We sell to packaging-line builders, and they keep asking for something to put at the end of their lines. I want a collaborative palletizing robot cell they can drop in as one unit. Cartons come off the customer's line at 590 mm above the floor, and the cell stacks them on a pallet at either side, so one can be swapped while the other fills. Cartons are 418 x 282 x 340 mm, taped shut, up to 18 kg. Pallets are 1,200 x 1,200 mm and 140 mm high, and I want four layers, right out to the far corners. Aim for six cartons a minute, set down within 5 mm of the pattern, packed tight.

The robot is rated at 25 kg, gripper included. Its tool face has to be ISO 9409-1-63-4-M6, because some builders will fit their own grippers. People walk past with pallet trucks and there's no fence, so design for ISO 10218 and contact with people. If the power fails, the arm mustn't sag and the carton mustn't fall. Halls are full of cardboard dust and get wiped down wet, so seal the arm to IP65. You get 230 V single phase at 2.5 kW, and shop air at 6 bar.

Everything, including the infeed and both pallets, should stand on 4.1 m across by 3.3 m along the line. Keep it under 500 kg without pallets, and make it easy to move with a forklift. Many customers rent their halls, so it should work without drilling the floor. We expect to build 400 a year. Parts and assembly need to come in around €20,000 a cell, so don't sink money into tooling that 400 a year can't carry. Processes and suppliers are up to you.

The designer's answer:

**What the far corner asks for**

I start with the worst carton. Two pallets stand tight against a narrow base, with the robot between them and the infeed behind. The far corner carton then has its centre 400 mm back and 1,484 mm out from the robot's vertical axis. A gantry would reach it, but its posts would stand where the pallet trucks turn. An arm on a pedestal leaves both pallets open.

A carton needs three positions and one turn, and it must stay level. Five axes in series do that: base, shoulder, elbow, wrist pitch and tool roll. A sixth adds a joint's mass and price for tilts that nobody asks for. Four axes with levelling rods would be cheaper, but the rods open and close beside people.

With the tool flange down, the links are 900 and 750 mm, so the wrist can stand 1,650 mm from the shoulder. The wrist sits 158 mm to one side. The far carton then asks for a horizontal distance of √(1,537² − 158²) = 1,529 mm. I put the arm's mounting face at 1,040 mm and the shoulder axis 365 mm above it. The wrist then works from 522 mm below the shoulder in the first layer to 498 mm above it in the fourth. The distances are 1,616 and 1,608 mm, so both ends fit. A pedestal 200 mm lower would need 1,681 mm for the top layer and fail. A lifting column would solve that too, but it is another axis to buy, and a fixed one already reaches.

**The shoulder decides the weight of everything**

Stretched out level, the payload asks 25 × 9.81 × 1.65 = 405 N m of axis 2. I estimate the arm's own share at 344 N m, which makes 749 against a limit of 762. At the far carton the payload's share falls to 375 N m, so the sum stays below 719. Fully stretched, the arm may only creep. The links must therefore be light.

I make them hollow castings in A356, with walls of 6 mm at the shoulder, 5 mm in the upper arm and 4.5 mm at the wrist. Even with the full 749 N m, the upper arm's closed waist sees about 8 MPa (section modulus about π × 78.5² × 5 ≈ 97,000 mm³). Castability sets the wall there. Milling from solid wastes most of the block, and die casting needs a costly tool for each link. At 400 a year, sand casting with milled seats suits the price. The upper arm runs beside the forearm, so the elbow can fold past it.

**Three joints, used five times**

Five different joints would mean five sets of spares. I use three cartridge sizes: large for axes 1 and 2, medium for axis 3, small for axes 4 and 5. Each has a frameless motor, strain wave gear, crossed roller bearing, brake, two encoders and a hollow centre. The housings, flanges and sensor rings are turned aluminium, and the rotor shafts are 42CrMo4.

The large motor turns 3,200 rpm through 160:1, which gives 20 rpm or 120°/s. At 75 % gear efficiency, 762 N m asks 6.4 N m of the motor for moments. The gear's permitted mean of 580 N m asks 4.8, against a rated 5.4. The brake holds 8 × 160 = 1,280 N m without power, 1.7 times the worst load. Sixteen M6 screws at 9 kN on a 150 mm circle carry 1,620 N m by friction, which is more than the brake's 1,280. On the gear's 120 mm circle they carry only 1,296, and its eight M10 on 50 mm need 43 kN each, about all that class 10.9 gives. Both need friction shims before release.

At the elbow the payload asks 184 N m. Some 20 kg of forearm and wrist can add at most 147, and the limit is 400. The small joints give 102 N m. A 20 kg carton hangs with its centre 573 mm from axis 4, which would be 112 N m if held out sideways. So the 25 kg rating holds only with the flange down.

For contact with people, each cartridge carries its reaction through a thin-waisted 7075 ring with strain gauges. Motor current alone would hide a light touch behind gear friction.

**Holding a closed carton**

Side jaws need finger room between cartons, and the pattern is to be tight. I lift from the top by vacuum. The foam pad is 380 x 256 mm, inside the carton's outline, with 24 mouths of about 1,008 mm² each. Leaky board may hold only 0.3 bar: 24 × 1,008 × 0.03 = 726 N, against 196 N for 20 kg. Two zones have an ejector each, and one alone still gives 363 N, though 58 mm off-centre. About the pad's edge that makes 25.4 N m against the carton's 25.1, so the zones must be interleaved before one can be relied on. Check valves close uncovered mouths. The gripper weighs 5 kg, which leaves 20 for the carton. The air valves are normally open, so a power cut leaves the vacuum on while shop air lasts.

Power and bus cables run through the hollow joints. The small joints leave 8.5 mm inside their sleeves, which can't take two 8 mm air tubes. These go outside in a 30 mm hose on five clamped holders and an end bracket. The hose limits how far the axes may turn, and the controller has to keep them within its slack.

**Standing without anchors**

The pedestal is a steel tube 180 mm across with a 6 mm wall, 883 mm long. Under 749 N m its top tilts 0.00025 rad, about 0.4 mm at 1.65 m. A 120 x 5 tube would give about 1.7 mm, a third of the placing tolerance. Pad, foot and top plate are faced after welding.

The levelling feet stand 310 mm either side of the middle. The station's 360 kg resists tipping with 360 × 9.81 × 0.31 = 1,095 N m, against 749. Brakes that close on a moving arm can ask 1,280. The feet at the ends of the pallets' locator rails, 1.72 m out, take the other 185 with 131 N, but only if they are shimmed tight to the floor. Steel shims for that come with each cell. Axis 1's brake can also turn the station on the floor: 1,280 / (360 × 9.81 × 0.58) asks a friction of 0.62, too much for plastic feet in dust. This axis carries no weight, so it must get a weaker brake. The floor tabs have holes for customers who do want anchors. Two crosswise tubes in the base are open at both ends, for a forklift.

Base and infeed frame are sawn hollow section and laser-cut S235, welded and powder coated. Shroud and cabinet are bent 2 mm DC01. None of these needs more than a drilling jig. Apart from jigs, the castings' patterns and the gaskets' cutting dies, I spend tooling money only on the five slanted arm covers and the wrist cap, moulded in PC-ABS. Their curved skins with screw bosses can't be bent from sheet, and the moulds serve for years.

The infeed has ten rollers at 95 mm pitch, so a carton travelling lengthwise always lies on at least four. One 90 W gear motor drives them by round belts at about 0.31 m/s. The belts slip at 40 N, so those between the rollers go without a guard.

**Building and opening it**

Cartridges are assembled and tested on the bench, then slid into their housings from the output side. The base is welded, column, shroud and cabinet go on, and four M12 screws set the arm's foot and shoulder on the column. The other links follow outward with the harness threaded through, then covers, gripper and hose. In service, a cover on M3 screws opens the way to a joint's electronics. The air set has its own panel at the rear, away from the cabinet's electrics. The stop button makes the motors brake the arm and the brakes close, and only then drops the 48 V.

**Check against the brief**

- Payload 25 kg: not shown yet. With the flange down 43 N m are left at the far carton, on an estimated arm and before acceleration, the hose and its clamps. Axis 2 must be worked out with these, and the links lightened if it fails. At full stretch only 13 N m is left, which they may use up. That is to be tested, and the controller keeps loaded moves within the far carton's distance.
- Cartons of 18 kg: within the 20 kg net, but open like the payload, as 23 kg leave axis 2 only 73 N m.
- Four layers to the far corners: met for reach, 1,616 mm needed of 1,650. Whether the hose has slack enough over both pallets is to be tested.
- Infeed height: met, 590.5 mm, adjustable at the feet.
- Six a minute, and 5 mm placing: to be tested.
- Tool face: met, with the threads, 40 mm pilot, pin and 80 mm rim of ISO 9409-1-63-4-M6. The tool flange is 104 mm across, as its own screws sit on a 90 mm circle. A gripper that locates on the rim wouldn't fit over that, so the rim stands 8 mm in front of it.
- IP65: to be tested. Every joint and cover has a seal.
- ISO 10218 and contact with people: missed so far. At 1.65 m, 120°/s is 3.5 m/s, which can hurt before the rings stop it. The safety controller must cap it, and contact tests have to show at what speed, at some risk to six a minute. Until then nobody can swap one pallet while the other fills.
- Power failure: met for the arm by its brakes (1,280 N m against 749 on axis 2, 3.5 × 120 = 420 against 331 on axis 3, and the wrist's load hangs straight down), missed for the carton. A power cut can stop the compressor too, and loss of shop air isn't covered, as there is no reservoir. It needs one behind a non-return valve, and a battery so that the arm can set the carton down before the air runs out. The lockable air shut-off must still empty that reservoir, and the isolator must cut off the battery too. Both ejectors together use 4 L/s of free air, so each second takes at least 2 L of reservoir as it falls from 6 to 4 bar. How long setting down takes has to be worked out, and with it the size of reservoir and battery.
- Shop air at 6 bar: not shown yet. Ejectors rated at 6 bar would leave nothing for losses in the filter, valves and hose, so these are rated at 4. At 120 L/min each, 6 m of 8 mm tube take less than 0.5 bar, which leaves 1.5 for the filter, valves and fittings. Their losses are still to be measured.
- 230 V, 2.5 kW: met as a mean, with 48 × 19 = 912 W for the arm and under 200 W for the rest before losses. For seconds it hangs on a limit in the controller. Its full 62 A would be 3.0 kW, so I cap it at 38 A. With the rest that makes 48 × 38 + 200 = 2,024 W, or about 2,380 W from the mains at 85 % efficiency. That is assumed, and below 81 % the cap must come down. The cap slows the hardest accelerations, so the test of six a minute must run with it.
- Floor: met, 3.66 m of 4.1 across the rail guards and 2.93 m of 3.3 along the line.
- Mass under 500 kg: to be weighed. I budget 415 kg, and adding up the pieces gives nearer 450. The reservoir, the battery and any link between the frames must fit into the 50 kg left.
- Forklift: met, with fork tubes 152 x 82 mm inside. The infeed is a separate frame without fork tubes, but its long beams leave 480 − 120 = 360 mm between them at the side, where forks go in and lift it by the upper ones. So the cell isn't one unit: it needs a link between the frames, or the buyer must say whether two lifts will do. No drilling: met at rest, missed for hard stops until axis 1's brake is changed, and then to be tested.
- €20,000: not costed. Sand castings, shared cartridges and steelwork without dies serve it.

The upper arm's long wall has spots far from the feeder, so I have the first castings X-rayed. The openings under its covers are weaker than the waist, so they get a load test before release.

The model that follows has neither the remedy for the falling carton nor the cap on the fast arm. It also lacks axis 1's weaker brake, the friction shims, the interleaved vacuum zones and a link between the frames. All of these hold up its release, except the link if the buyer accepts two lifts.

design.py (build123d, millimetres) builds the pieces and their assembly, and ends with product, the parts list, where each made piece names the folder of its shop programs. Part 1 of 5:

FILE: design.py
"""Dual-pallet palletizing station with a five-axis collaborative arm, 25 kg, on a fixed pedestal."""

import math
from collections import defaultdict
from functools import cache
from itertools import accumulate
from typing import NamedTuple

from build123d import *


def polar(r, angle):
    return r * math.cos(math.radians(angle)), r * math.sin(math.radians(angle))


def circle_of(pcd, count, start=0):
    return [polar(pcd / 2, start + 360 * k / count) for k in range(count)]


def corners(x, y, about=(0, 0)):
    return [(about[0] + i * x / 2, about[1] + k * y / 2) for i in (-1, 1) for k in (-1, 1)]


# ---------------------------------------------------------------- axes and pose
MOUNT_Z = 1040  # the arm's mounting face
SHOULDER_Z, UPPER_ARM, FOREARM, WRIST_Y, FLANGE_Z = 365, 900, 750, -158, 148
YAW, LEAN, BEND = 3, 56, 84
SEAM_GAP = 1
SEAM_1, SEAM_2, SEAM_4, SEAM_5 = 103, 142, -88, 85  # faces of the joint housings; axis 3 parts like axis 2

# ---------------------------------------------------------------- skin of the arm
SHOULDER_R, ELBOW_R, WRIST_R = 105, 95, 57
SHOULDER_WALL, ARM_WALL, WRIST_WALL, COVER_WALL = 6, 5, 4.5, 3
UPPER_Y, UPPER_CLAMP_R = 270, 84
# Rows of a link: height along it, inner side, outer side, half width.
UPPER_ROWS = [(190, 185, 356, 93), (255, 186, 354, 84.5), (295, 186, 354, 84), (480, 189, 351, 82),
              (680, 186, 354, 84), (720, 186, 354, 84)]
BAND_Z, BAND_END, HEAD_Z = 215, 260, 600  # bright band and the seam of the forearm's head
ELBOW_END_R, TUBE_R, HEAD_R = 76, 73, 58
SOCKET_D, HEAD_SOCKET_D, SPIGOT_L, HEAD_SPIGOT_L = 132, 104, 36, 24
RED_RING_W, BAND_WALL = 5, 2.5
FOOT_R, FOOT_FLANGE, FOOT_FLARE_R, FOOT_NECK_Z, FOOT_PCD, SCALLOP_D = 125, 25, 120, 85, 226, 22
FOOT_ROOM_R = 90
CAP_R, CAP_TOP, CAP_EDGE, CAP_RIM, CAP_WALL, CAP_DRAFT = 51, 86, 8, 7, 2.5, 0.6
TOOL_RING_END, TOOL_NOSE_D = 126, 104
TOOL_PCD, TOOL_PILOT_D, TOOL_PIN_D, TOOL_RIM_D, TOOL_RIM_L = 63, 40, 6, 80, 8  # ISO 9409-1-63-4-M6; the rim stands in front of the flange's own screws
GASKET_T, GASKET_GAP, COVER_SEAT, COVER_BOSS_D, COVER_SINK_D = 1, 0.85, 2.5, 10.5, 6.6
EDGE_BREAK = 0.3  # on the cut edges of large sheets that a hand meets
STOCK_FIT, MILLED_FIT = 0.02, 0.1  # play of a pilot in a turned or bought bore and in a casting, taken off the shaft


class Lid(NamedTuple):
    """A slanted cover: two points (y, z) of its seam on the link, the rim under it, and its screws as shares of the way round. A cored rim has a boss under each screw."""
    link: str
    tip: tuple
    crown: tuple
    rim: float
    inset: float
    screws: tuple
    cored: bool = False


LIDS = {
    "Shoulder": Lid("shoulder", (-105, -128), (55, 105), 17, 9, (0, 0.12, 0.25, 0.39, 0.61, 0.75, 0.88), cored=True),
    "Lower arm": Lid("upper arm", (360, 125), (226, -105), 17, 9, (0, 0.12, 0.25, 0.39, 0.61, 0.75, 0.88)),
    "Upper arm": Lid("upper arm", (353, UPPER_ARM - 118), (228, UPPER_ARM + 95), 17, 9, (0.08, 0.24, 0.4, 0.6, 0.76, 0.92)),
    "Elbow": Lid("elbow", (-80, 125), (38, -95), 17, 9, (0.08, 0.24, 0.4, 0.6, 0.76, 0.92), cored=True),
    "Forearm": Lid("head", (57, FOREARM - 68), (-22, FOREARM + 57), 14, 8, (0.14, 0.37, 0.63, 0.86)),
}
LID_RIM_T, CORED_RIM_T, RIM_BOSS_D, RIM_BOSS_L = 9, 5, 10, 11
TIP_CLEAR, TIP_SHIFT = 1, 3.6  # a cover's tip ends in a land of about 0.6 in place of a feather edge
GATE_NOTCH_D, GATE_NOTCH_OUT, BOSS_TIE = 7, 7.5, 5  # the gasket clears its cover's gate beside a screw, and seals round that screw's boss, which is tied to the wall


# ---------------------------------------------------------------- joints, all
class Bearing(NamedTuple):
    """A crossed roller bearing, drilled to order as the catalogue's screws would slip, and the faces that housing and next link give it."""
    bore: float
    od: float
    width: float
    race: float
    grams: int
    proud: float  # its front face, beyond the housing
    outer_count: int
    outer_pcd: float
    outer_screw: tuple
    keeper_screw: tuple
    sunk: float
    inner_count: int
    inner_pcd: float
    inner_screw: tuple
    dowel: tuple
    flange_d: float  # output flange
    flange_t: float
    seat_d: float  # sensor ring's flange
    seat_t: float
    rim_t: float
    ledge_d: float
    ledge_t: float
    wall_t: float  # next link
    wall_hole: float
    washer_t: float  # steel ring under the link's screws

    back = property(lambda b: b.proud - b.width)
    seat = property(lambda b: b.back - b.seat_t)
    ledge = property(lambda b: b.seat - b.ledge_t)
    face = property(lambda b: b.proud + b.flange_t)
    wall = property(lambda b: b.face + b.wall_t)


# Screws of class 10.9 at friction 0.15: 16 M6 at 9 kN carry 1,620 N m and 12 M8 at 18 kN 1,590, against the large brake's 1,280.
RU124 = Bearing(80, 165, 22, 123, 2610, 12, 16, 150, (6, 35), (6, 20), 8, 12, 98, (8, 40), (6, 12), 116, 8, 173, 8, 4, 140, 16, 12, 70, 3)
RU66 = Bearing(35, 95, 15, 65, 620, 10, 6, 84, (4, 25), (4, 14), 5, 6, 47, (5, 25), (4, 8), 58, 5, 101, 5, 2, 76, 13, 7, 36, 0)
BACK_STOCK = 1.5  # cast on the inside of a hub's wall, and faced off where the screws bear


class Gear(NamedTuple):
    """A cup-type strain wave gear."""
    size: int
    ratio: int
    od: float
    width: float
    pilot_d: float
    pilot_l: float
    pcd: float
    screw: tuple
    cup_d: float
    cup_l: float
    boss_d: float
    boss_t: float
    boss_pcd: float
    boss_screw: tuple
    boss_count: int
    wave_w: float
    grams: tuple  # circular spline, flexspline, wave generator


class Motor(NamedTuple):
    """A frameless motor, its ball bearings and its brake."""
    od: float
    rotor_d: float
    stack: float
    winding: float
    torque: float
    grams: tuple  # stator, rotor
    ball: str
    journal: float
    ball_od: float
    ball_w: float
    seal_w: float
    brake_d: float
    brake_l: float
    brake_torque: float
    brake_pcd: float
    brake_screw: tuple
    brake_grams: int


class Joint(NamedTuple):
    """A joint cartridge. z runs along its axis toward the output, from the housing's face."""
    name: str
    bearing: Bearing
    gear: Gear
    motor: Motor
    tube_d: float
    tube_wall: float
    tube_ball: tuple  # outside diameter and width of the bearing and the seal between tube and rotor shaft
    tube_seal: tuple
    waist_d: float
    waist_wall: float
    spline_flange: float
    rear_pcd: float
    rear_screw: tuple
    lead_d: float
    board_d: float
    board_bore: float
    post_pcd: float
    post_l: float
    spacer_l: float
    ring_t: float
    core_d: float  # the cables through the axis, and their circle
    bus_d: float
    bundle_r: float

    barrel = property(lambda j: max(j.gear.od, j.motor.od + 12))
    boss = property(lambda j: j.bearing.back + 2)
    cup_end = property(lambda j: j.boss - j.gear.cup_l)
    spline_back = property(lambda j: j.cup_end + j.gear.pilot_l)
    spline_front = property(lambda j: j.spline_back + j.gear.width)
    seal = property(lambda j: j.cup_end - 1.5)
    ball_1 = property(lambda j: j.seal - j.motor.seal_w - 1.5)
    room = property(lambda j: j.ball_1 - j.motor.ball_w)
    stack_front = property(lambda j: j.room - 1 - j.motor.winding)
    stack_back = property(lambda j: j.stack_front - j.motor.stack)
    ball_2 = property(lambda j: j.stack_back - j.motor.winding - 1)
    joint_face = property(lambda j: j.ball_2 - 2)
    rear = property(lambda j: j.ball_2 - j.motor.ball_w - 2)
    brake_back = property(lambda j: j.rear - j.motor.brake_l)
    ring_1 = property(lambda j: j.brake_back - 1)
    ring_2 = property(lambda j: j.ring_1 - j.ring_t - 1)
    reader = property(lambda j: j.rear - j.post_l)
    board = property(lambda j: j.reader - BOARD_T - j.spacer_l)
    tube_front = property(lambda j: j.bearing.proud)
    lead_r = property(lambda j: j.motor.brake_d / 2 + j.lead_d / 2 + 1)


BOARD_T = 1.6
LARGE = Joint("Large", RU124,
              Gear(40, 160, 135, 18, 106, 3, 120, (6, 35), 102, 53, 66, 14, 50, (10, 40), 8, 16, (750, 350, 600)),
              Motor(115, 72, 26, 7, 5.4, (1080, 350), "6809", 45, 58, 7, 5, 92, 27, 8, 80, (4, 35), 1040),
              30, 2, (37, 4), (37, 4), 137, 2.5, 8, 125, (4, 16), 6, 112, 28, 102, 40, 10, 4, 4, 3.5, 3.5)
MEDIUM = Joint("Medium", RU124,
               Gear(32, 120, 110, 15, 86, 2.5, 100, (5, 30), 82, 44, 56, 12, 42, (8, 40), 8, 14, (400, 180, 310)),
               Motor(94, 58, 26, 6, 3.6, (680, 220), "6807", 35, 47, 7, 5, 74, 22, 3.5, 64, (4, 30), 560),
               20, 1.5, (27, 4), (28, 4), 115, 2.5, 7, 102, (4, 16), 5, 112, 28, 102, 35, 10, 4, 4, 3.5, 3.5)
SMALL = Joint("Small", RU66,
              Gear(20, 100, 70, 10, 54, 2, 62, (3, 20), 51, 33, 33, 8, 25, (5, 25), 6, 9, (130, 55, 95)),
              Motor(60, 38, 18, 4, 0.85, (230, 65), "6705", 25, 32, 4, 4, 47, 14, 0.8, 41, (3, 20), 150),
              12, 1.25, (18, 4), (18, 3), 73, 2, 4, 66, (3, 10), 3.5, 74, 14, 66, 23, 6, 2.5, 2.4, 3, 2.2)
SPLINE_SCREWS, REAR_SCREWS, POSTS, FLAT_DEPTH, SPRING_ROOM = 16, 4, 4, 0.8, 1
NOTCH_D = 7  # way for the torque sensor's lead
TUBE_STEP = 0.5  # the shoulder that sets the output encoder's read gap
HEAT_POST_L, HEAT_POST_ANGLE, HEAT_PLATE_T, HEAT_PLATE_X, HEAT_PLATE_W, HEAT_PAD = 55, 20, 5, 34, 56, (8, 48, 2)  # cools the large joints' bridges

# ---------------------------------------------------------------- gripper, from the tool flange down
STEM_L, STEM_D, STEM_WALL, STEM_PLATE, STEM_TOP_D, STEM_FOOT, STEM_FOOT_T = 192, 42, 3, 6, 120, (68, 102), 8
STEM_SCREWS, DRIVER_HOLE, KEY_WAY, BONDED_SEAL_T = (52, 86), 8, 4, 1
GRIP_X, GRIP_Y, GRIP_R, GRIP_EDGE, GRIP_H, PAD_T = 380, 256, 16, 6, 34, 25
GRIP_WALL, GRIP_ROOF, GRIP_PAD_X, GRIP_PAD_T, GRIP_RIB, GRIP_PLATE, POCKET_R = 9, 4, 42, 11, 8, 3, 11
VALVE_PITCH, VALVE_GRID, VALVE_D, MOUTH = 58, (6, 4), 10, (42, 28)
EJECTOR_Y, INLET_X, EXHAUST_X, SWITCH_AT, SWITCH_BOX = 28, -78, -152, (-110, -85), (80, 56, 18)
EJECTOR_W, EXHAUST_D, EXHAUST_BORE, EXHAUST_PITCH = 32, 20, 16, 1.5
PORT_RING, EXHAUST_RING, GROOVE_W, GROOVE_DEPTH = 12, 22, 2, 1.15  # O-rings round the holes in the vacuum rooms' roof
HOSE_D, HOLDER_D, HOLDER_W, HOLDER_BASE, HOLDER_FOOT, HOLDER_SCREW = 30, 54, 30, 24, 48, 38
BRACKET_T, BRACKET_X, STEM_HOLDER_Z, BRACKET_SLOT = 4, -48, -95, (12, 54, -46)


class Clamp(NamedTuple):
    """A band clamp: the radius of its link, the band's width, and how far out it holds the hose."""
    r: float
    width: float
    reach: float


CLAMPS = {"Shoulder": Clamp(SHOULDER_R, 36, 168), "Upper arm": Clamp(UPPER_CLAMP_R, 36, 170), "Forearm": Clamp(71.7, 30, 183), "Wrist": Clamp(HEAD_R, 30, 183)}
STRAP_T, STRAP_BEND, CLAMP_LEG_T, LINER_T, LINER_GAP, DRAW_SCREW = 0.8, 1, 3, 2, 1.7, 16
SHOULDER_CLAMP_Z, UPPER_CLAMP_Z, FOREARM_CLAMP_Z, WRIST_CLAMP_Z = SEAM_1 + 21 - SHOULDER_Z, (275, 700), 290, 586

# ---------------------------------------------------------------- base
DECK_Z, DECK_T, BASE_FRONT, BASE_HALF, BEAM_HALF = 100, 6, 877, 410, 650
TUBE_H, TUBE_W, TUBE_WALL, WIDE_TUBE, WIDE_WALL, BAY = 90, 50, 3, 160, 4, 372
TUBE_Z = DECK_Z - DECK_T - TUBE_H / 2
BAYS = [BASE_FRONT - TUBE_W - BAY / 2 - k * (BAY + WIDE_TUBE) for k in range(3)]  # between front tube, fork tubes and rear beam
BEAM_X = BAYS[2] - (BAY + WIDE_TUBE) / 2
BASE_REAR, INNER_TUBE_Y = BEAM_X - WIDE_TUBE / 2, 110
LEVEL_FEET, KEY_HOLE = [(x, y) for x in (-480, 500) for y in (-310, 310)], 12  # set with a hex key through the deck
FOOT_BOSS_D, FOOT_BOSS_L = 32, 45  # lets a corner rise by 20; the floor tabs are then shimmed
TAB_W, TAB_T, TAB_L, TAB_H, TAB_BEND, TAB_Y, ANCHOR_D = 80, 10, 90, 88, 12, 255, 14  # the station stands by its weight; anchors, if the site sets them, keep its taught place
RAIL, RAIL_WALL, RAIL_L, RAIL_END = 80, 4, 1300, 1720
GUIDE, GUIDE_WALL, GUIDE_L = 70, 3, 230  # backs each rail inside the rear beam
STOP_SIDE, SIDE_STOP_T, SIDE_STOP_X = 60, 15, (-520, 510)  # what the pallets are pushed against
RAIL_STOP, RAIL_STOP_T, RAIL_STOP_Y = (100, 58), 6, (930, 1130, 1330)
BEAM_WINDOW, BEAM_WINDOW_AT = (85, 50), (483, 40)
GUIDE_X, BEAM_FLOOR = BEAM_X - WIDE_TUBE / 2 + WIDE_WALL + GUIDE / 2, TUBE_Z - TUBE_H / 2 + WIDE_WALL
RAIL_X, RAIL_Z = GUIDE_X + (GUIDE + RAIL) / 2, BEAM_FLOOR + RAIL / 2
RAIL_SCREWS = [(RAIL_X, side * y) for side in (-1, 1) for y in (470, 600)]
GUARD_L, GUARD_H, GUARD_T, GUARD_LAP, GUARD_LIPS, GUARD_JAW = 140, 98, 3, 28, (20, 36), 62
PAD_SIDE, PAD_THICK, COLUMN_FOOT, COLUMN_FOOT_T, COLUMN_D, COLUMN_WALL = 266, 19, 256, 14, 180, 6
COLUMN_BOLTS = corners(210, 130) + corners(130, 210)
TOP_PLATE_D, TOP_PLATE_T, FACING = 252, 24, 1  # pad, column foot and top plate are faced after welding
DECK_PORTS, DECK_PORT_D = [(x, side * 152) for x in (BAYS[2] + 70, BAYS[1] + 100) for side in (-1, 1)], 16

# ---------------------------------------------------------------- shroud and cabinet
SHEET_T, BODY_HALF, BODY_TOP, BODY_REAR, BODY_SEAM, TOP_EDGE_R, FRONT_R, FLANGE = 2, 195, 1015, -447, 140, 20, 50, 30
FASCIA_X, FASCIA_SLOPE = 521, 30
HOOD_SEAM_Z = 975  # the far side is a sheet of its own, welded on and dressed flush
FRONT_SEAM = BASE_FRONT - FRONT_R - 20
SHROUD_SCREWS = [(x, side * (BODY_HALF - 17)) for x in (-400, 90) for side in (-1, 1)]
CABINET_SCREWS = [(x, side * (BODY_HALF - 17)) for x in (225, 755) for side in (-1, 1)]
VENT, VENT_CUT, VENT_T, SIDE_VENT, FRONT_VENT_Z = 148, 125, 7, (241, 912), 212
SCREEN, SCREEN_CUT, SCREEN_S, SCREEN_DEPTH = (208, 332), (186, 310), 120, 34  # along the slope, across
BUTTON_S, BUTTON_Y, WELL_S, WELL_Y, WELL_D, WELL_DEPTH, PANEL_HOLE = 250, (-141, -47, 47, 141), 335, 98, 102, 24, 22.5
WELL_WALL, WELL_FLOOR, WELL_FLANGE_D, WELL_STUDS = 4, 3, 126, circle_of(114, 3)
KEYWAY_W, KEYWAY_R = 3.2, 13  # IEC 60947-5-1
LAMPS, PLUGS = [(397, -115), (397, 115)], [(455, -115), (455, 115)]
DOOR_WAY, DOOR_LAP = [(205, 165), (765, 165), (765, 815), (515, 955), (205, 955)], 12
HINGE_Z, HINGE_D, HINGE_L, HINGE_GAP, LOCK_AT, LOCK_GRIP, LOCK_PLAY = (270, 850), 12, 80, 12, (735, 560), 10, 0.3
HINGE_X, HINGE_Y = DOOR_WAY[0][0] - DOOR_LAP - HINGE_GAP - HINGE_D / 2, BODY_HALF + HINGE_D / 2 + 0.5
BOX_REAR, BOX_FRONT, BOX_HALF, BOX_H, BOX_PORT, SERVICE_PORT = -350, -132, 58, 74, (-248, 38), (-306, 38)
BOX_SCREWS, CABLE_PORT, CABLE_PORT_D = [(x, BOX_HALF + 14) for x in (-320, -170)], (-275, 0), 80
BOX_LUG, BOX_LUG_SIDE = (BOX_REAR - 10, 16 - BOX_HALF), 20  # holds the gland's side down
INLETS = [(-110, 170), (0, 170), (110, 170)]  # mains, conveyor, the filter's drain
PLATE_X, PLATE_Z, PLATE_DEPTH = (335, 735), (480, 830), 18  # mounting plate
PLATE_Y = -BODY_HALF + SHEET_T + PLATE_DEPTH
DIN_Z, DIN_L, DIN_X = (760, 610), 370, 535
CONTROLLER, CONTROLLER_AT = (450, 250, 350), (500, -10)
CONTROLLER_SCREWS = corners(470, 130, CONTROLLER_AT)  # between the tubes under the deck
AIR_Z, AIR_PANEL, AIR_WINDOW = 300, (260, 210), (220, 170)  # the air set has the shroud to itself, away from the electrics
AIR_SET_AT, VALVES_AT = (10, AIR_Z), (-65, AIR_Z)
SHUT_OFF, SHUT_OFF_AT = (50, 120, 25), (80, 260)
PLATE_STUD, DOOR_STUD, COLUMN_STUD, DECK_STUD, SHROUD_STUD, CONVEYOR_STUD_Y = (716, 790), (270, 560), (113, 0), (195, 90), (60, 470), -230  # earth
SENSOR_L, SENSOR_RISE = 64, 24  # the pallet sensors look over the fork slots

# ---------------------------------------------------------------- conveyor, pallets and cartons
CONVEYOR_X, CONVEYOR_Y, LEG, LEG_WALL, LEG_FOOT_Z, FRAME_Z = (-1955, -955), (-430, 180), 60, 2, 58, 540
LOW_BEAM_Z, CROSS_BEAM_Z, SIDE_RAIL_H, SIDE_RAIL_W, SIDE_RAIL_T = 90, 365, 105, LEG, 3
RAIL_COVER_T, RAIL_COVER_LIP, RAIL_COVER_PLAY, RAIL_COVER_SCREWS = 1.5, 20, 1, (60, 800)
LOW_COVER_H, LOW_COVER_LIP = 52, 18
END_PLATE_Z, FRONT_PLATE_W, BEAM_BLOCK, BEAM_BLOCK_X = (FRAME_Z, 660), 220, (40, 20), (-1730, -1180)
ROLLERS, ROLLER_D, ROLLER_PITCH, FIRST_ROLLER_X, ROLLER_Z = 10, 60, 95, -1895, 560.5
ROLLER_L = CONVEYOR_Y[1] - CONVEYOR_Y[0] - 2 * SIDE_RAIL_W
AXLE_PLAY, AXLE_HOLE = 1, 13.3  # an axle is clamped to the far rail; the head of its other screw floats in the near one
AXLE_L = ROLLER_L - AXLE_PLAY
BELT_D, GROOVE_D, GROOVES, DRIVE_Z, DRIVE_PLATE_T = 5, 50, (-30, -55), 445, 6
BELT_GUARD_T, BELT_GUARD_R, BELT_GUARD_HALF, BELT_GUARD_TOP, BELT_GUARD_POSTS = 1.5, 12, 44, 78, [(-37, 0), (0, 37)]
STOP_X, STOP_Z, LEG_PLATE_T = -1005, (550, 660), 12
PALLET, PALLET_H, PALLET_SLOT, PALLET_SLOT_AT = 1200, 140, (200, 62), 342
PALLET_X, PALLET_Y = RAIL_X + RAIL / 2 + RAIL_STOP_T + PALLET / 2, BASE_HALF + SIDE_STOP_T + PALLET / 2
CARTON, STACK_CORNER, STACK_GAP = (418, 282, 340), (-297, -1582), 3
CARTON_WALL, TAPE_W, TAPE_T = 4, 48, 0.4


# ================================================================ modelling helpers
PITCH = {2.5: 0.45, 3: 0.5, 4: 0.7, 5: 0.8, 6: 1, 8: 1.25, 10: 1.5, 12: 1.75, 16: 2, 20: 2.5}
CLEAR = {3: 3.4, 4: 4.5, 5: 5.5, 6: 6.6, 8: 9, 10: 11, 12: 13.5, 16: 17.5}
CLINCH = {3: (4.2, 6.3, 1.5), 4: (5.4, 7.9, 2), 6: (8.7, 11, 4)}  # self-clinching nuts: hole, body, height
UP = (Align.CENTER, Align.CENTER, Align.MIN)
DOWN = (Align.CENTER, Align.CENTER, Align.MAX)


class Holes(NamedTuple):
    """Like holes that go down from a plane. kind: drill, tap or ream. sink: a countersink's diameter. fine: a fine thread's pitch."""
    plane: Plane
    points: list
    d: float
    depth: float
    kind: str = "drill"
    blind: bool = False
    sink: float = 0
    fine: float = 0

    pitch = property(lambda h: h.fine or PITCH[h.d])


def level(z, down=False):
    """The plane at that height, facing up or down; a point (x, y) on the lower one lies at (x, -y)."""
    return Plane((0, 0, z), (1, 0, 0), (0, 0, -1 if down else 1))


def places(holes, lift=0):
    """Where screws sit in these holes, lift above their plane."""
    return [holes.plane.location * Pos(x, y, lift) for x, y in holes.points]


def drill(patterns):
    """Cuts the holes from the part being built. A blind thread has three pitches of core hole under it."""
    for holes in patterns:
        with Locations(*places(holes)):
            Cylinder(holes.d / 2, holes.depth, align=DOWN, mode=Mode.SUBTRACT)
            if holes.kind == "tap" and holes.blind:
                Cylinder((holes.d - holes.pitch) / 2, holes.depth + 3 * holes.pitch, align=DOWN, mode=Mode.SUBTRACT)
            if holes.sink:
                Cone(holes.d / 2, holes.sink / 2, (holes.sink - holes.d) / 2, align=DOWN, mode=Mode.SUBTRACT)


def threads(patterns):
    """The tapped holes of a bought unit."""
    return [{"male": False, "d": h.d, "pitch": h.pitch, "from": list(at.position), "to": list((at * Pos(0, 0, -h.depth)).position)}
            for h in patterns if h.kind == "tap" for at in places(h)]


def chamfered(outline):
    """An outline's points; a third number breaks that corner by so much."""
    points = []
    for before, corner, after in zip(outline[-1:] + outline[:-1], outline, outline[1:] + outline[:1]):
        here = Vector(*corner[:2])
        cut = [here + (Vector(*p[:2]) - here).normalized() * corner[2] for p in (before, after)] if corner[2:] else [here]
        points += [(p.X, p.Y) for p in cut]
    return points


def turn(outline, plane=Plane.XY, mode=Mode.ADD):
    """Revolves an outline of (radius, height) about the plane's z."""
    with BuildSketch(Plane(plane.origin, plane.x_dir, -plane.y_dir)) as half:
        Polygon(*chamfered(outline), align=None)
    revolve(half.sketch, Axis(plane.origin, plane.z_dir), mode=mode)


def ring(inner, outer, z0, z1, plane=Plane.XY, mode=Mode.ADD):
    turn([(inner / 2, z0), (outer / 2, z0), (outer / 2, z1), (inner / 2, z1)], plane, mode)


def block(x0, x1, y0, y1, z0, z1, mode=Mode.ADD):
    with Locations(((x0 + x1) / 2, (y0 + y1) / 2, (z0 + z1) / 2)):
        Box(abs(x1 - x0), abs(y1 - y0), abs(z1 - z0), mode=mode)


def slab(width, depth, radius, z0, z1, at=(0, 0), plane=Plane.XY, mode=Mode.ADD):
    """A rectangle with round corners, extruded between two heights."""
    with BuildSketch(plane.offset(z0)) as outline:
        with Locations(at):
            RectangleRounded(width, depth, radius)
    extrude(outline.sketch, z1 - z0, dir=plane.z_dir, mode=mode)


def prism(points, z0, z1, plane=Plane.XY, radius=0, mode=Mode.ADD):
    with BuildSketch(plane.offset(z0)) as outline:
        Polygon(*points, align=None)
        if radius:
            fillet(outline.vertices(), radius)
    extrude(outline.sketch, z1 - z0, dir=plane.z_dir, mode=mode)


def strip(points, t, radius):
    """The section of a bent sheet, from the corners of its middle line; a third number is that bend's inside radius."""
    corners_, sides = [Vector(*p[:2]) for p in points], []
    ways = [(b - a).normalized() for a, b in zip(corners_, corners_[1:])]
    for side in (t / 2, -t / 2):
        left = [Vector(-w.Y, w.X) * side for w in ways]
        here, edges = corners_[0] + left[0], []
        for k in range(1, len(points) - 1):
            angle, r = math.radians(ways[k - 1].get_angle(ways[k])), (points[k][2] if points[k][2:] else radius) + t / 2
            start, end = (corners_[k] + w * (s * r * math.tan(angle / 2)) + n for w, s, n in ((ways[k - 1], -1, left[k - 1]), (ways[k], 1, left[k])))
            edges += [Edge.make_line(here, start)] if (start - here).length > 0.001 else []
            edges.append(Edge.make_tangent_arc(start, ways[k - 1], end))
            here = end
        sides.append([*edges, Edge.make_line(here, corners_[-1] + left[-1])])
    ends = [Edge.make_line(sides[0][0] @ 0, sides[1][0] @ 0), Edge.make_line(sides[0][-1] @ 1, sides[1][-1] @ 1)]
    return Face(Wire(sides[0] + ends + sides[1]))


def fold(points, t, radius, z0, z1, plane=Plane.XY):
    extrude(plane.offset(z0) * strip(points, t, radius), z1 - z0, dir=plane.z_dir)


def pierce(points, d, z0, z1, plane=Plane.XY):
    drill([Holes(plane.offset(z1), points, d, z1 - z0)])


def box_tube(width, height, wall, length):
    """A length of hollow section along x."""
    slab(width, height, 2 * wall, -length / 2, length / 2, plane=Plane.YZ)
    slab(width - 2 * wall, height - 2 * wall, wall, -length / 2, length / 2, plane=Plane.YZ, mode=Mode.SUBTRACT)


SIDE = Plane((0, 0, 0), (1, 0, 0), (0, -1, 0))  # points are (x, z); heights run along -y


# ================================================================ the arm's skin
# Each link has its joint's axis along y and runs along z. A section is an ellipse from an inner to an outer point (y, z).
def section(row):
    inner, outer = Vector(0, *row[0:2]), Vector(0, *row[2:4])
    centre, along, across, pull = (inner + outer) / 2, (outer - inner) / 2, Vector(row[4], 0, 0), 4 / 3 * math.tan(math.pi / 8)
    arms = [along, across, -along, -across, along]
    return Wire([Edge.make_bezier(centre + p, centre + p + q * pull, centre + q + p * pull, centre + q) for p, q in zip(arms, arms[1:])])


def straight(z, inner, outer, half, wall):
    inward = math.copysign(wall, outer - inner)
    return inner + inward, z, outer - inward, z, half - wall


def knee(face, radius, inner, outer, half, throat, heel, wall, z=0, way=1):
    """Sections from a joint's barrel round into its link, fanned about the throat's fillet; heel is the outside radius."""
    side = math.copysign(1, outer - inner)
    across, down, heel = abs(outer - inner) + throat - wall, 2 * radius + throat - wall, heel - wall
    outline = [((across - heel) * k / 4, down) for k in range(4)]
    outline += [(across - heel + polar(heel, a)[1], down - heel + polar(heel, a)[0]) for a in range(0, 91, 15)]
    outline += [(across, (down - heel) * k / 4) for k in range(3, -1, -1)]
    y0, z0 = inner - side * throat, radius + throat
    rows = [(face, z + way * (radius - wall), face, z - way * (radius - wall), radius - wall)]
    for u, v in outline:
        near, share = (throat + wall) / math.hypot(u, v), max(0, 1 - v / (down - heel)) ** 2
        rows.append((y0 + side * u * near, z + way * (z0 - v * near), y0 + side * u, z + way * (z0 - v), radius - wall + (half - radius) * share))
    return rows


def evenly(rows, step):
    """Rows at even steps, on curves that pass through the given ones without overshoot."""
    spans = [math.dist(a[2:4], b[2:4]) for a, b in zip(rows, rows[1:])]
    rates = [[(v - u) / h for u, v in zip(a, b)] for a, b, h in zip(rows, rows[1:], spans)]
    slopes = [rates[0], *([2 * p * q / (p + q) if p * q > 0 else 0 for p, q in zip(a, b)] for a, b in zip(rates, rates[1:])), rates[-1]]
    starts, count, out = [0, *accumulate(spans)], round(sum(spans) / step), []
    for s in (starts[-1] * i / count for i in range(count + 1)):
        k = max(i for i in range(len(spans)) if starts[i] <= s)
        t, h = (s - starts[k]) / spans[k], spans[k]
        out.append([(1 + 2 * t) * (1 - t) ** 2 * a + t * (1 - t) ** 2 * h * p + t * t * (3 - 2 * t) * b + t * t * (t - 1) * h * q
                    for a, b, p, q in zip(rows[k], rows[k + 1], slopes[k], slopes[k + 1])])
    return out


@cache
def skin(link, wall=0):
    """A link's outer body, or with wall the room inside it."""
    step = 24
    if link == "shoulder":
        rows = knee(SEAM_2, SHOULDER_R, SHOULDER_R, -SHOULDER_R, SHOULDER_R, 22, 72, wall, way=-1)
        rows += [straight(z, SHOULDER_R, -SHOULDER_R, SHOULDER_R, wall) for z in (-180, SEAM_1 - SHOULDER_Z)]
    elif link == "upper arm":
        rows = knee(SEAM_2 + SEAM_GAP, SHOULDER_R, 184, 366, 100, 24, 62, wall) + [straight(*row, wall) for row in UPPER_ROWS]
        rows += knee(SEAM_2 + SEAM_GAP, ELBOW_R, 185, 353, 89, 24, 66, wall, UPPER_ARM, -1)[::-1]
    elif link == "elbow":
        rows = knee(SEAM_2, ELBOW_R, 82, -81, 86, 16, 72, wall)
        rows += [straight(165, 79, -79, 80, wall), straight(BAND_Z, ELBOW_END_R, -ELBOW_END_R, ELBOW_END_R, wall)]
    elif link == "head":
        rows, step = knee(SEAM_4, WRIST_R, -WRIST_R, WRIST_R, WRIST_R, 16, 40, wall, FOREARM, -1), 14
        rows += [straight(z, -HEAD_R, HEAD_R, HEAD_R, wall) for z in (HEAD_Z + 30, HEAD_Z)]
    else:
        rows, step = knee(SEAM_4 - SEAM_GAP, WRIST_R, WRIST_Y + WRIST_R, WRIST_Y - WRIST_R, WRIST_R, 6, 20, wall), 12
        rows += [straight(SEAM_5, WRIST_Y + WRIST_R, WRIST_Y - WRIST_R, WRIST_R, wall)]
    sections = [section(row) for row in evenly(rows, step)]
    patches = round(len(sections) / 6)
    ends = [round(k * (len(sections) - 1) / patches) for k in range(patches + 1)]
    sides = [face for a, b in zip(ends, ends[1:]) for face in Shell.make_loft(sections[a:b + 1]).faces()]
    return Solid(Shell([Face(sections[0]), *sides, Face(sections[-1])]))


# Faces of the joints on their links: z points toward the output.
AXIS_1 = Plane((0, 0, SEAM_1 - SHOULDER_Z), (0, 1, 0), (0, 0, -1))  # turned so that its board's terminals lie beside the motor of axis 2
AXIS_2 = Plane((0, SEAM_2, 0), (1, 0, 0), (0, 1, 0))  # on the shoulder and the upper arm, and axis 3 on the elbow
AXIS_3 = Plane((0, SEAM_2, UPPER_ARM), (1, 0, 0), (0, 1, 0))
AXIS_4 = Plane((0, SEAM_4, FOREARM), (1, 0, 0), (0, -1, 0))
AXIS_4_WRIST = Plane((0, SEAM_4, 0), (1, 0, 0), (0, -1, 0))
AXIS_5 = Plane((0, WRIST_Y, SEAM_5), (1, 0, 0), (0, 0, 1))
AXIS_1_FOOT = Plane((0, 0, SEAM_1), AXIS_1.x_dir, AXIS_1.z_dir)
CAP_SEAM = Plane((0, WRIST_Y, 0), (1, 0, 0), (0, -1, -1))


def flipped(plane, z):
    return Plane(plane.offset(z).origin, plane.x_dir, -plane.z_dir)


def lid_plane(lid):
    """The face that a cover sits on, z outward."""
    tip, crown = Vector(0, *lid.tip), Vector(0, *lid.crown)
    outward = Vector(1, 0, 0).cross(crown - tip).normalized()
    return Plane((tip + crown) / 2, (1, 0, 0), outward if outward.Y * (tip - crown).Y > 0 else -outward)


@cache
def lid_edge(lid):
    """The oval in which a cover's plane cuts the skin, in that plane."""
    plane = lid_plane(lid)
    cut = plane.to_local_coords(skin(lid.link)) & Face.make_rect(320, 360)
    return cut.faces().sort_by(SortBy.AREA)[-1].outer_wire()


@cache
def lid_points(lid, inset, shares):
    """Points inside a cover's edge, at shares of the way round from its tip."""
    edge, tip = lid_edge(lid), lid_plane(lid).to_local_coords(Vector(0, *lid.tip))
    start = edge.param_at_point(edge.closest_points(Vertex(tip * 3))[0])
    points = []
    for share in shares:
        at, along = edge.position_at((start + share) % 1), edge.tangent_at((start + share) % 1)
        inward = Vector(-along.Y, along.X)
        at += inward * (inset * math.copysign(1, -inward.dot(at)))
        points.append((round(at.X, 1), round(at.Y, 1)))
    return points


def lid_oval(lid, inset):
    return Face(Wire(Edge.make_spline([Vector(p) for p in lid_points(lid, inset, tuple(k / 24 for k in range(24)))], periodic=True)))


def gate_planes(lid):
    """At the screw that a cover is gated beside, and at its twin across the middle; y points out over the edge."""
    shares = tuple(share for share in lid.screws if share)
    screws, edge = (lid_points(lid, inset, (shares[0], shares[-1])) for inset in (lid.inset, 0))
    return [Plane(at, (Vector(out) - Vector(at)).cross(Vector(0, 0, 1)), (0, 0, 1)) for at, out in zip(screws, edge)]


def lid_holes(lid):
    return [Holes(lid_plane(lid), lid_points(lid, lid.inset, lid.screws), 3, 6.5, "tap", blind=True)]


def seat_holes(b, plane):
    """A housing's ledge: threads for the cartridge, the hole for the dowel that clocks it, and the way for its sensor's lead."""
    ledge = plane.offset(b.seat)
    return [Holes(ledge, circle_of(b.outer_pcd, b.outer_count), b.outer_screw[0], b.ledge_t, "tap"), Holes(ledge, seat_dowel_point(b), b.dowel[0] + 0.1, b.ledge_t),
            Holes(ledge, [polar(b.ledge_d / 2 + 1.5, notch_angle(b))], NOTCH_D, b.ledge_t)]


def seat_dowel_point(b):
    return [polar(b.outer_pcd / 2, 180 / b.outer_count)]


def notch_angle(b):
    return 180 / b.outer_count + 360 / b.outer_count * (b.outer_count // 4)


def seat(b, plane):
    """Bores a housing for its cartridge."""
    turn([(0, 0), (b.seat_d / 2 + 0.8, 0), (b.seat_d / 2, -0.8), (b.seat_d / 2, b.seat), (b.ledge_d / 2, b.seat),
          (b.ledge_d / 2, b.ledge - 0.01), (0, b.ledge - 0.01)], plane, Mode.SUBTRACT)
    drill(seat_holes(b, plane))


def dowel_point(b, sign=1):
    return [polar(b.inner_pcd / 2, sign * 180 / b.inner_count)]


def hub_holes(b, plane):
    """A link's wall, from the joint's side: screws into the bearing, and the dowel that clocks it."""
    return [Holes(flipped(plane, b.face), circle_of(b.inner_pcd, b.inner_count), CLEAR[b.inner_screw[0]], b.wall_t),
            Holes(flipped(plane, b.face), dowel_point(b, -1), b.dowel[0] + 0.1, b.wall_t)]


def hub_outline(b):
    """The recess in which a link takes the joint before it, from its mouth inward."""
    return [(b.od / 2 + 1, SEAM_GAP), (b.od / 2 + 1, b.proud + 1), (b.flange_d / 2, b.proud + 1, 0.8), (b.flange_d / 2, b.face),
            (b.wall_hole / 2, b.face), (b.wall_hole / 2, b.wall)]


def hub(b, plane):
    turn([(0, SEAM_GAP), *hub_outline(b), (0, b.wall)], plane, Mode.SUBTRACT)
    ring(0, b.flange_d, b.wall, b.wall + BACK_STOCK + 0.5, plane, Mode.SUBTRACT)
    drill(hub_holes(b, plane))


def rim_t(lid):
    return CORED_RIM_T if lid.cored else LID_RIM_T


# What bounds each casting's room: the ledges, walls and rims, as planes whose z points out of it.
def room_limits(link):
    rims = [lid_plane(lid).offset(-rim_t(lid)) for lid in LIDS.values() if lid.link == link]
    return rims + {
        "shoulder": [AXIS_1.offset(RU124.ledge), AXIS_2.offset(RU124.ledge)],
        "upper arm": [flipped(AXIS_2, RU124.wall + BACK_STOCK)],
        "elbow": [AXIS_2.offset(RU124.ledge), level(BAND_Z - 10)],
        "head": [AXIS_4.offset(RU66.ledge), level(HEAD_Z + 8, down=True)],
        "wrist": [flipped(AXIS_4_WRIST, RU66.wall + BACK_STOCK), AXIS_5.offset(RU66.ledge)],
    }[link]


WALLS = {"shoulder": SHOULDER_WALL, "upper arm": ARM_WALL, "elbow": ARM_WALL, "head": WRIST_WALL, "wrist": WRIST_WALL}


@cache
def room(link):
    """The hollow of a casting, with the openings under its covers."""
    with BuildPart() as hollow:
        add(skin(link, WALLS[link]))
        for limit in room_limits(link):
            split(bisect_by=limit, keep=Keep.BOTTOM)
        for lid in (lid for lid in LIDS.values() if lid.link == link):
            plane = lid_plane(lid)
            extrude(plane.offset(-rim_t(lid)) * lid_oval(lid, lid.rim), rim_t(lid) + 30, dir=plane.z_dir)
            if lid.cored:
                with Locations(*places(lid_holes(lid)[0])):
                    Cone(RIM_BOSS_D / 2, RIM_BOSS_D / 2 + 1, RIM_BOSS_L, align=DOWN, mode=Mode.SUBTRACT)
    return hollow.part


def shell(link):
    """Starts a casting: the skin less its covers and its room, with the covers' threads."""
    add(skin(link))
    lids = [lid for lid in LIDS.values() if lid.link == link]
    for lid in lids:
        split(bisect_by=lid_plane(lid), keep=Keep.BOTTOM)
    add(room(link), mode=Mode.SUBTRACT)
    for lid in lids:
        drill(lid_holes(lid))


def radial(radius, z, angles, at=(0, 0)):
    """Planes that face outward round an axis along z."""
    return [Plane((at[0] + polar(radius, a)[0], at[1] + polar(radius, a)[1], z), (0, 0, 1), (*polar(1, a), 0)) for a in angles]


ELBOW_SCREWS, HEAD_SCREWS = [22.5 + 45 * k for k in range(8)], [30 + 60 * k for k in range(6)]
ELBOW_SCREW_Z, HEAD_SCREW_Z, ELBOW_BORE, HEAD_BORE = BAND_Z + 22, HEAD_Z - 13, SOCKET_D - 18, HEAD_SOCKET_D - 16
SPIGOT_DOWEL, DOWEL_SINK = (6, 12), 0.3  # keeps axis 4 parallel to axis 3
BAND_SCREWS, BAND_SCREW_Z = (261, 279), BAND_Z + 14


def spigot_dowel_holes(radius, z, wall):
    return [Holes(p, [(0, 0)], SPIGOT_DOWEL[0], wall + 1, "ream") for p in radial(radius, z, [0])]


def elbow_spigot_holes():
    return [Holes(p, [(0, 0)], 6, 10, "tap") for p in radial(SOCKET_D / 2, ELBOW_SCREW_Z, ELBOW_SCREWS)] + spigot_dowel_holes(SOCKET_D / 2, ELBOW_SCREW_Z, 9)


def head_spigot_holes():
    return [Holes(p, [(0, 0)], 5, 9, "tap") for p in radial(HEAD_SOCKET_D / 2, HEAD_SCREW_Z, HEAD_SCREWS)] + spigot_dowel_holes(HEAD_SOCKET_D / 2, HEAD_SCREW_Z, 8)


def spigot(d, bore, length, plane):
    turn([(bore / 2, 0), (d / 2 - MILLED_FIT / 2, 0), (d / 2 - MILLED_FIT / 2, length, 0.8), (bore / 2, length)], plane)
    ring(0, bore, -12, length, plane, Mode.SUBTRACT)


def make_shoulder():
    with BuildPart() as part:
        shell("shoulder")
        seat(RU124, AXIS_1)
        seat(RU124, AXIS_2)
    return part.part


def make_upper_arm():
    with BuildPart() as part:
        shell("upper arm")
        hub(RU124, AXIS_2)
        hub(RU124, AXIS_3)
    return part.part


def make_elbow():
    with BuildPart() as part:
        shell("elbow")
        seat(RU124, AXIS_2)
        spigot(SOCKET_D, ELBOW_BORE, SPIGOT_L, level(BAND_Z))
        drill(elbow_spigot_holes())
    return part.part


def make_forearm_head():
    with BuildPart() as part:
        shell("head")
        seat(RU66, AXIS_4)
        spigot(HEAD_SOCKET_D, HEAD_BORE, HEAD_SPIGOT_L, level(HEAD_Z, down=True))
        drill(head_spigot_holes())
    return part.part


CAP_SCREW_Z = 15


def wrist_cap_holes():
    return [Holes(p, [(0, 0)], CLEAR[3], WRIST_WALL + 1, sink=6.9) for p in radial(WRIST_R + 0.1, CAP_SCREW_Z, (0, 180), (0, WRIST_Y))]


def make_wrist():
    with BuildPart() as part:
        shell("wrist")
        split(bisect_by=CAP_SEAM, keep=Keep.BOTTOM)
        hub(RU66, AXIS_4_WRIST)
        seat(RU66, AXIS_5)
        drill(wrist_cap_holes())
    return part.part


def cover_sinks(lid):
    """A cover's screw holes and their counterbores, which taper for the mould."""
    with BuildPart() as sinks:
        with Locations(*[Pos(x, y, GASKET_GAP) for x, y in lid_points(lid, lid.inset, lid.screws)]):
            Cylinder(CLEAR[3] / 2, COVER_SEAT, align=UP)
            with Locations((0, 0, COVER_SEAT)):
                Cone(COVER_SINK_D / 2, COVER_SINK_D / 2 + 0.7, 60, align=UP)
    return sinks.part


def cover_dome(lid, wall=0):
    """What stands above the gasket: the cover's outside with its blunt tip, or with wall its room between the screw bosses."""
    with BuildPart() as dome:
        add(lid_plane(lid).to_local_coords(skin(lid.link, wall)))
        split(bisect_by=level(GASKET_GAP), keep=Keep.TOP)
        if wall:
            for bosses in (lid_points(lid, lid.inset, lid.screws), [plane.from_local_coords((0, BOSS_TIE)) for plane in gate_planes(lid)]):
                with Locations(*bosses):
                    Cone(COVER_BOSS_D / 2, COVER_BOSS_D / 2 + 1, 70, align=UP, mode=Mode.SUBTRACT)
        else:
            tip = lid_plane(lid).to_local_coords(Vector(0, *lid.tip)).normalized()
            extrude(Pos(tip * -TIP_SHIFT) * lid_oval(lid, -TIP_CLEAR), 2 * SHOULDER_R, dir=(0, 0, 1), mode=Mode.INTERSECT)
    return dome.part.solids().sort_by(SortBy.VOLUME)[-1]


def make_cover(lid):
    with BuildPart() as part:
        add(cover_dome(lid))
        add(cover_dome(lid, COVER_WALL), mode=Mode.SUBTRACT)
        add(cover_sinks(lid), mode=Mode.SUBTRACT)
    return part.part


def make_gasket(lid):
    with BuildPart() as part:
        extrude(lid_oval(lid, 0.6), GASKET_T, dir=(0, 0, 1))
        extrude(lid_oval(lid, lid.rim - 1), GASKET_T, dir=(0, 0, 1), mode=Mode.SUBTRACT)
        drill([Holes(level(GASKET_T), lid_points(lid, lid.inset, lid.screws), CLEAR[3], GASKET_T)])
        drill([Holes(plane.offset(GASKET_T), [(0, GATE_NOTCH_OUT)], GATE_NOTCH_D, GASKET_T) for plane in gate_planes(lid)])
    return part.part


CAP_LUG_W, CAP_LUG_T, CAP_FIT, CAP_FLARE_WALL, INSERT_D = 9, 4, 0.6, 1.8, 4
CAP_LIFT = GASKET_GAP * math.sqrt(2)  # the gasket holds the cap off along its axis


def wrist_cap_pilots():
    """Holes for two heat-set inserts."""
    return [Holes(p, [(0, 0)], INSERT_D, CAP_LUG_T + 1) for p in radial(WRIST_R - WRIST_WALL, CAP_SCREW_Z + CAP_LIFT, (0, 180), (0, WRIST_Y))]


def make_cap_gasket():
    with BuildPart() as part:
        with BuildSketch():
            for r, mode in ((WRIST_R - 0.3, Mode.ADD), (WRIST_R - WRIST_WALL + 0.7, Mode.SUBTRACT)):
                Ellipse(r, r * math.sqrt(2), mode=mode)
        extrude(amount=GASKET_T)
    return part.part


def cap_cup(wall=0):
    """The cap's drafted cup, or with wall the room in it."""
    r, floor, mouth = CAP_R - 0.5 - wall, wall - CAP_TOP, WRIST_R + 20
    with BuildPart() as cup:
        turn([(0, floor), (r, floor), (r + polar(mouth - floor, CAP_DRAFT)[1], mouth), (0, mouth)], Plane((0, WRIST_Y, 0)))
        fillet(cup.faces().sort_by(Axis.Z)[0].edges(), CAP_EDGE - wall)
    return cup.part


def cap_flare(wall=0):
    """The rim, which widens from the cup to the housing along the slanted seam, or with wall the room in it."""
    with BuildPart() as flare:
        for rise, r in ((0, WRIST_R - wall), (CAP_RIM, CAP_R + 1.2 - wall - (1.5 if wall else 0))):
            with BuildSketch(CAP_SEAM.offset(rise)):
                with Locations(tuple(CAP_SEAM.to_local_coords(Vector(0, WRIST_Y, -rise * math.sqrt(2))))[:2]):
                    Ellipse(r, r * math.sqrt(2))
        loft()
    return flare.part


def cap_lugs():
    """Two tongues, which carry the cup's wall on into the housing and take its screws."""
    outer, top, root = WRIST_R - WRIST_WALL - CAP_FIT, CAP_SCREW_Z + 6, 4 - CAP_TOP
    inner, lean = outer - CAP_LUG_T, polar(top - root, CAP_DRAFT)[1]
    with BuildPart() as lugs:
        prism([(inner + 1, root), (outer + lean, root), (outer, top), (inner + 1, top)], -WRIST_Y - WRIST_R, WRIST_R - WRIST_Y, Plane.XZ)
        split(bisect_by=CAP_SEAM.offset(CAP_RIM - 0.7), keep=Keep.BOTTOM)
        prism([(inner - lean, root), (inner + 2, root + 5), (inner + 2, top), (inner, top)], -WRIST_Y - WRIST_R, WRIST_R - WRIST_Y, Plane.XZ)
        half = [(CAP_LUG_W / 2 + lean, root), (CAP_LUG_W / 2, top)]
        prism([(WRIST_Y + y, z) for y, z in half] + [(WRIST_Y - y, z) for y, z in half[::-1]], -WRIST_R, WRIST_R, Plane.YZ, mode=Mode.INTERSECT)
        mirror(about=Plane.YZ)
    return lugs.part


def cap_outside():
    with BuildPart() as outside:
        add(cap_cup())
        add(cap_flare())
        split(bisect_by=CAP_SEAM, keep=Keep.TOP)
    return outside.part


def make_wrist_cap():
    with BuildPart() as part:
        add(cap_outside())
        add(cap_cup(CAP_WALL), mode=Mode.SUBTRACT)
        add(cap_flare(CAP_FLARE_WALL), mode=Mode.SUBTRACT)
        add(cap_lugs())
        drill(wrist_cap_pilots())
    return part.part


def foot_outline():
    """The foot's half section; the flare between flange and neck is an arc."""
    return [(FOOT_ROOM_R, 0, 1), (FOOT_R, 0, 1), (FOOT_R, FOOT_FLANGE, 2), (FOOT_FLARE_R, FOOT_FLANGE), (SHOULDER_R, FOOT_NECK_Z),
            (SHOULDER_R, SEAM_1 - SEAM_GAP, 0.5), *[(p[0], SEAM_1 - p[1], *p[2:]) for p in hub_outline(RU124)], (FOOT_ROOM_R, SEAM_1 - RU124.wall, 4)]


FLARE_ARC = ((FOOT_NECK_Z - FOOT_FLANGE) ** 2 + (FOOT_FLARE_R - SHOULDER_R) ** 2) / (2 * (FOOT_FLARE_R - SHOULDER_R))
FOOT_BOLTS, FOOT_PINS = circle_of(FOOT_PCD, 4, 45), circle_of(FOOT_PCD, 2, 90)
PORT_FACE = Plane((-108, 0, 24), (0, 1, 0), (-1, 0, 0))  # flat for the connector block
PORT_W, PORT_H, PORT_T, PORT_SCREWS, PORTS = 96, 38, 26, [(-40, 0), (40, 0)], [(-15, 0), (20, 0)]
PORT_THREADS, PORT_PITCH = (25, 16), 1.5  # EN 60423


def foot_holes():
    return [Holes(level(FOOT_FLANGE), FOOT_BOLTS, CLEAR[12], FOOT_FLANGE),
            Holes(level(0, down=True), FOOT_PINS, 8, 12, "ream", blind=True),
            Holes(PORT_FACE, PORT_SCREWS, 5, 11, "tap", blind=True), Holes(PORT_FACE, PORTS, 12, 22)]


def make_foot():
    with BuildPart() as part:
        turn(foot_outline())
        with BuildSketch(Plane.XZ) as flare:
            with Locations((SHOULDER_R + FLARE_ARC, FOOT_NECK_Z)):
                Circle(FLARE_ARC)
            Polygon((SHOULDER_R, FOOT_FLANGE), (FOOT_R, FOOT_FLANGE), (FOOT_R, FOOT_NECK_Z), (SHOULDER_R, FOOT_NECK_Z), align=None, mode=Mode.INTERSECT)
        revolve(flare.sketch, Axis.Z, mode=Mode.SUBTRACT)
        with Locations(*[(x, y, FOOT_FLANGE) for x, y in FOOT_BOLTS]):
            Cylinder(SCALLOP_D / 2, SEAM_1, align=UP, mode=Mode.SUBTRACT)
        split(bisect_by=PORT_FACE, keep=Keep.BOTTOM)
        drill(foot_holes() + hub_holes(RU124, AXIS_1_FOOT))
    return part.part

def port_block_holes():
    top = level(PORT_T)
    return [Holes(top, PORT_SCREWS, 10, 6, blind=True), Holes(top, PORT_SCREWS, CLEAR[5], PORT_T),
            *(Holes(top, [at], d, PORT_T, "tap", fine=PORT_PITCH) for at, d in zip(PORTS, PORT_THREADS))]


def make_connector_block():
    with BuildPart() as part:
        slab(PORT_W, PORT_H, 5, 0, PORT_T)
        drill(port_block_holes())
    return part.part


def make_port_gasket():
    with BuildPart() as part:
        slab(PORT_W, PORT_H, 5, 0, GASKET_T)
        pierce(PORT_SCREWS, CLEAR[5], 0, GASKET_T)
        pierce(PORTS, 16, 0, GASKET_T)
    return part.part


def make_end_cap():
    """Closes the foot from below."""
    r = FOOT_ROOM_R + 0.2
    with BuildPart() as part:
        turn([(0, 2), (r, 2, 0.5), (r, 14, 1), (r - 3, 14), (r - 3, 4), (0, 4)])
    return part.part


def forearm_tube_outline():
    socket, head_socket = BAND_Z + SPIGOT_L + 2, HEAD_Z - HEAD_SPIGOT_L - 2
    return [(SOCKET_D / 2, BAND_Z, 0.8), (TUBE_R, BAND_Z, 0.5), (TUBE_R, BAND_END), (HEAD_R, HEAD_Z - 30), (HEAD_R, HEAD_Z, 0.3), (HEAD_SOCKET_D / 2, HEAD_Z, 0.8),
            (HEAD_SOCKET_D / 2, head_socket), (HEAD_SOCKET_D / 2 - 2.5, head_socket), (HEAD_SOCKET_D / 2 - 2.5, head_socket - 6), (HEAD_R - 2.5, HEAD_Z - 70),
            (SOCKET_D / 2 - 2.5, BAND_END + 105), (SOCKET_D / 2 - 2.5, socket), (SOCKET_D / 2, socket)]


def elbow_screw_holes():
    return [Holes(p, [(0, 0)], CLEAR[6], 9, sink=14.2) for p in radial(TUBE_R + 0.2, ELBOW_SCREW_Z, ELBOW_SCREWS)]


def head_screw_holes():
    return [Holes(p, [(0, 0)], CLEAR[5], 8, sink=12.2) for p in radial(HEAD_R + 0.2, HEAD_SCREW_Z, HEAD_SCREWS)]


def tube_dowel_holes():
    return spigot_dowel_holes(TUBE_R, ELBOW_SCREW_Z, TUBE_R - SOCKET_D / 2) + spigot_dowel_holes(HEAD_R, HEAD_SCREW_Z, HEAD_R - HEAD_SOCKET_D / 2)


def forearm_tube_holes():
    return elbow_screw_holes() + head_screw_holes() + tube_dowel_holes() + [Holes(p, [(0, 0)], 3, 7.5, "tap") for p in radial(TUBE_R, BAND_SCREW_Z, BAND_SCREWS)]


def make_forearm_tube():
    with BuildPart() as part:
        turn(forearm_tube_outline())
        drill(forearm_tube_holes())
    return part.part


def band_outline(z0, z1):
    bore, outer = TUBE_R + 0.05, TUBE_R + BAND_WALL
    return [(bore, z0, 0.3), (outer, z0, 0.3), (outer, z1, 0.3), (bore, z1, 0.3)]


RED_RING, BRIGHT_BAND = (BAND_Z, BAND_Z + RED_RING_W), (BAND_Z + RED_RING_W, BAND_END)


def band_holes():
    return [Holes(p, [(0, 0)], CLEAR[3], BAND_WALL + 0.5, sink=6.9) for p in radial(TUBE_R + BAND_WALL + 0.1, BAND_SCREW_Z, BAND_SCREWS)]


def make_band(span, holes=()):
    with BuildPart() as part:
        turn(band_outline(*span))
        drill(holes)
    return part.part


# The tool end, in the frame of axis 5.
RING_END, TOOL_FACE, TOOL_ROOM_D, NOSE_PCD = TOOL_RING_END - SEAM_5, FLANGE_Z - SEAM_5, 78, 90
NOSE_FACE = TOOL_FACE - TOOL_RIM_L
TOOL_PORT_Z, TOOL_PORT_PITCH, TOOL_BUTTONS, TOOL_SOCKET = 31, 1, (75, 105), 195
O_RING_CORD, O_RING_CORNER, NOSE_PILOT = 1.5, 2.1, 5
NOSE_SCREWS, ISO_SCREWS = circle_of(NOSE_PCD, 6), circle_of(TOOL_PCD, 4, 45)
NOSE_DOWEL, NOSE_DOWEL_ANGLE, NOSE_RECESS = (4, 8), 30, (52, 17)  # the recess is room for the cables
POST_START = 45
TOOL_BOARD_POSTS, TOOL_BOARD_Z = circle_of(SMALL.post_pcd, POSTS, POST_START), RU66.wall + SMALL.spacer_l
TOOL_PLUGS = {"power": (0, -18), "bus": (18, 0)}
TOOL_PLUG_R = 27  # of the buttons' and the socket's plugs


def tool_ring_outline():
    return [*hub_outline(RU66), (TOOL_ROOM_D / 2, RU66.wall), (TOOL_ROOM_D / 2, RING_END, O_RING_CORNER), (WRIST_R, RING_END, 1.5), (WRIST_R, SEAM_GAP, 0.5)]


def tool_port_holes():
    return ([Holes(p, [(0, 0)], 10, 19, "tap", fine=TOOL_PORT_PITCH) for p in radial(WRIST_R, TOOL_PORT_Z, TOOL_BUTTONS)]
            + [Holes(p, [(0, 0)], 8, 19, "tap", fine=TOOL_PORT_PITCH) for p in radial(WRIST_R, TOOL_PORT_Z, [TOOL_SOCKET])])


def tool_ring_holes():
    end = level(RING_END)
    return hub_holes(RU66, Plane.XY) + [Holes(end, NOSE_SCREWS, 5, 10, "tap", blind=True), Holes(level(RU66.wall), TOOL_BOARD_POSTS, 3, 6.5, "tap", blind=True),
                                        Holes(end, [polar(NOSE_PCD / 2, NOSE_DOWEL_ANGLE)], NOSE_DOWEL[0], NOSE_DOWEL[1] / 2, "ream", blind=True)]


def make_tool_ring():
    with BuildPart() as part:
        turn(tool_ring_outline())
        drill(tool_ring_holes() + tool_port_holes())
    return part.part


def tool_flange_outline():
    pilot, back, (recess, depth) = TOOL_ROOM_D / 2 - STOCK_FIT / 2, RING_END - NOSE_PILOT, NOSE_RECESS
    return [(0, back + depth), (recess / 2, back + depth), (recess / 2, back, 0.5), (pilot, back, 0.5), (pilot, RING_END),
            (TOOL_NOSE_D / 2, RING_END, 0.3), (TOOL_NOSE_D / 2, NOSE_FACE, 1), (TOOL_RIM_D / 2, NOSE_FACE), (TOOL_RIM_D / 2, TOOL_FACE, 1),
            (TOOL_PILOT_D / 2, TOOL_FACE, 0.5), (TOOL_PILOT_D / 2, TOOL_FACE - 6), (0, TOOL_FACE - 6)]


def tool_flange_holes():
    face, nose, through = level(TOOL_FACE), level(NOSE_FACE), NOSE_FACE - RING_END
    return [Holes(nose, NOSE_SCREWS, 9.5, 6, blind=True), Holes(nose, NOSE_SCREWS, CLEAR[5], through), Holes(face, ISO_SCREWS, 6, 12, "tap", blind=True),
            Holes(face, [(TOOL_PCD / 2, 0)], TOOL_PIN_D, 8, "ream", blind=True),
            Holes(level(RING_END, down=True), [polar(NOSE_PCD / 2, -NOSE_DOWEL_ANGLE)], NOSE_DOWEL[0] + 0.1, NOSE_DOWEL[1] / 2 + 1, blind=True)]


def make_tool_flange():
    with BuildPart() as part:
        turn(tool_flange_outline())
        drill(tool_flange_holes())
    return part.part


# ================================================================ joint cartridges, all
SLIP, EASY, GLUE, PRESS = STOCK_FIT / 2, MILLED_FIT / 2, 0.025, 0.01  # play on a radius; PRESS is added to a journal's diameter


def keeper_points(b):
    return circle_of(b.outer_pcd, 2, -180 / b.outer_count)
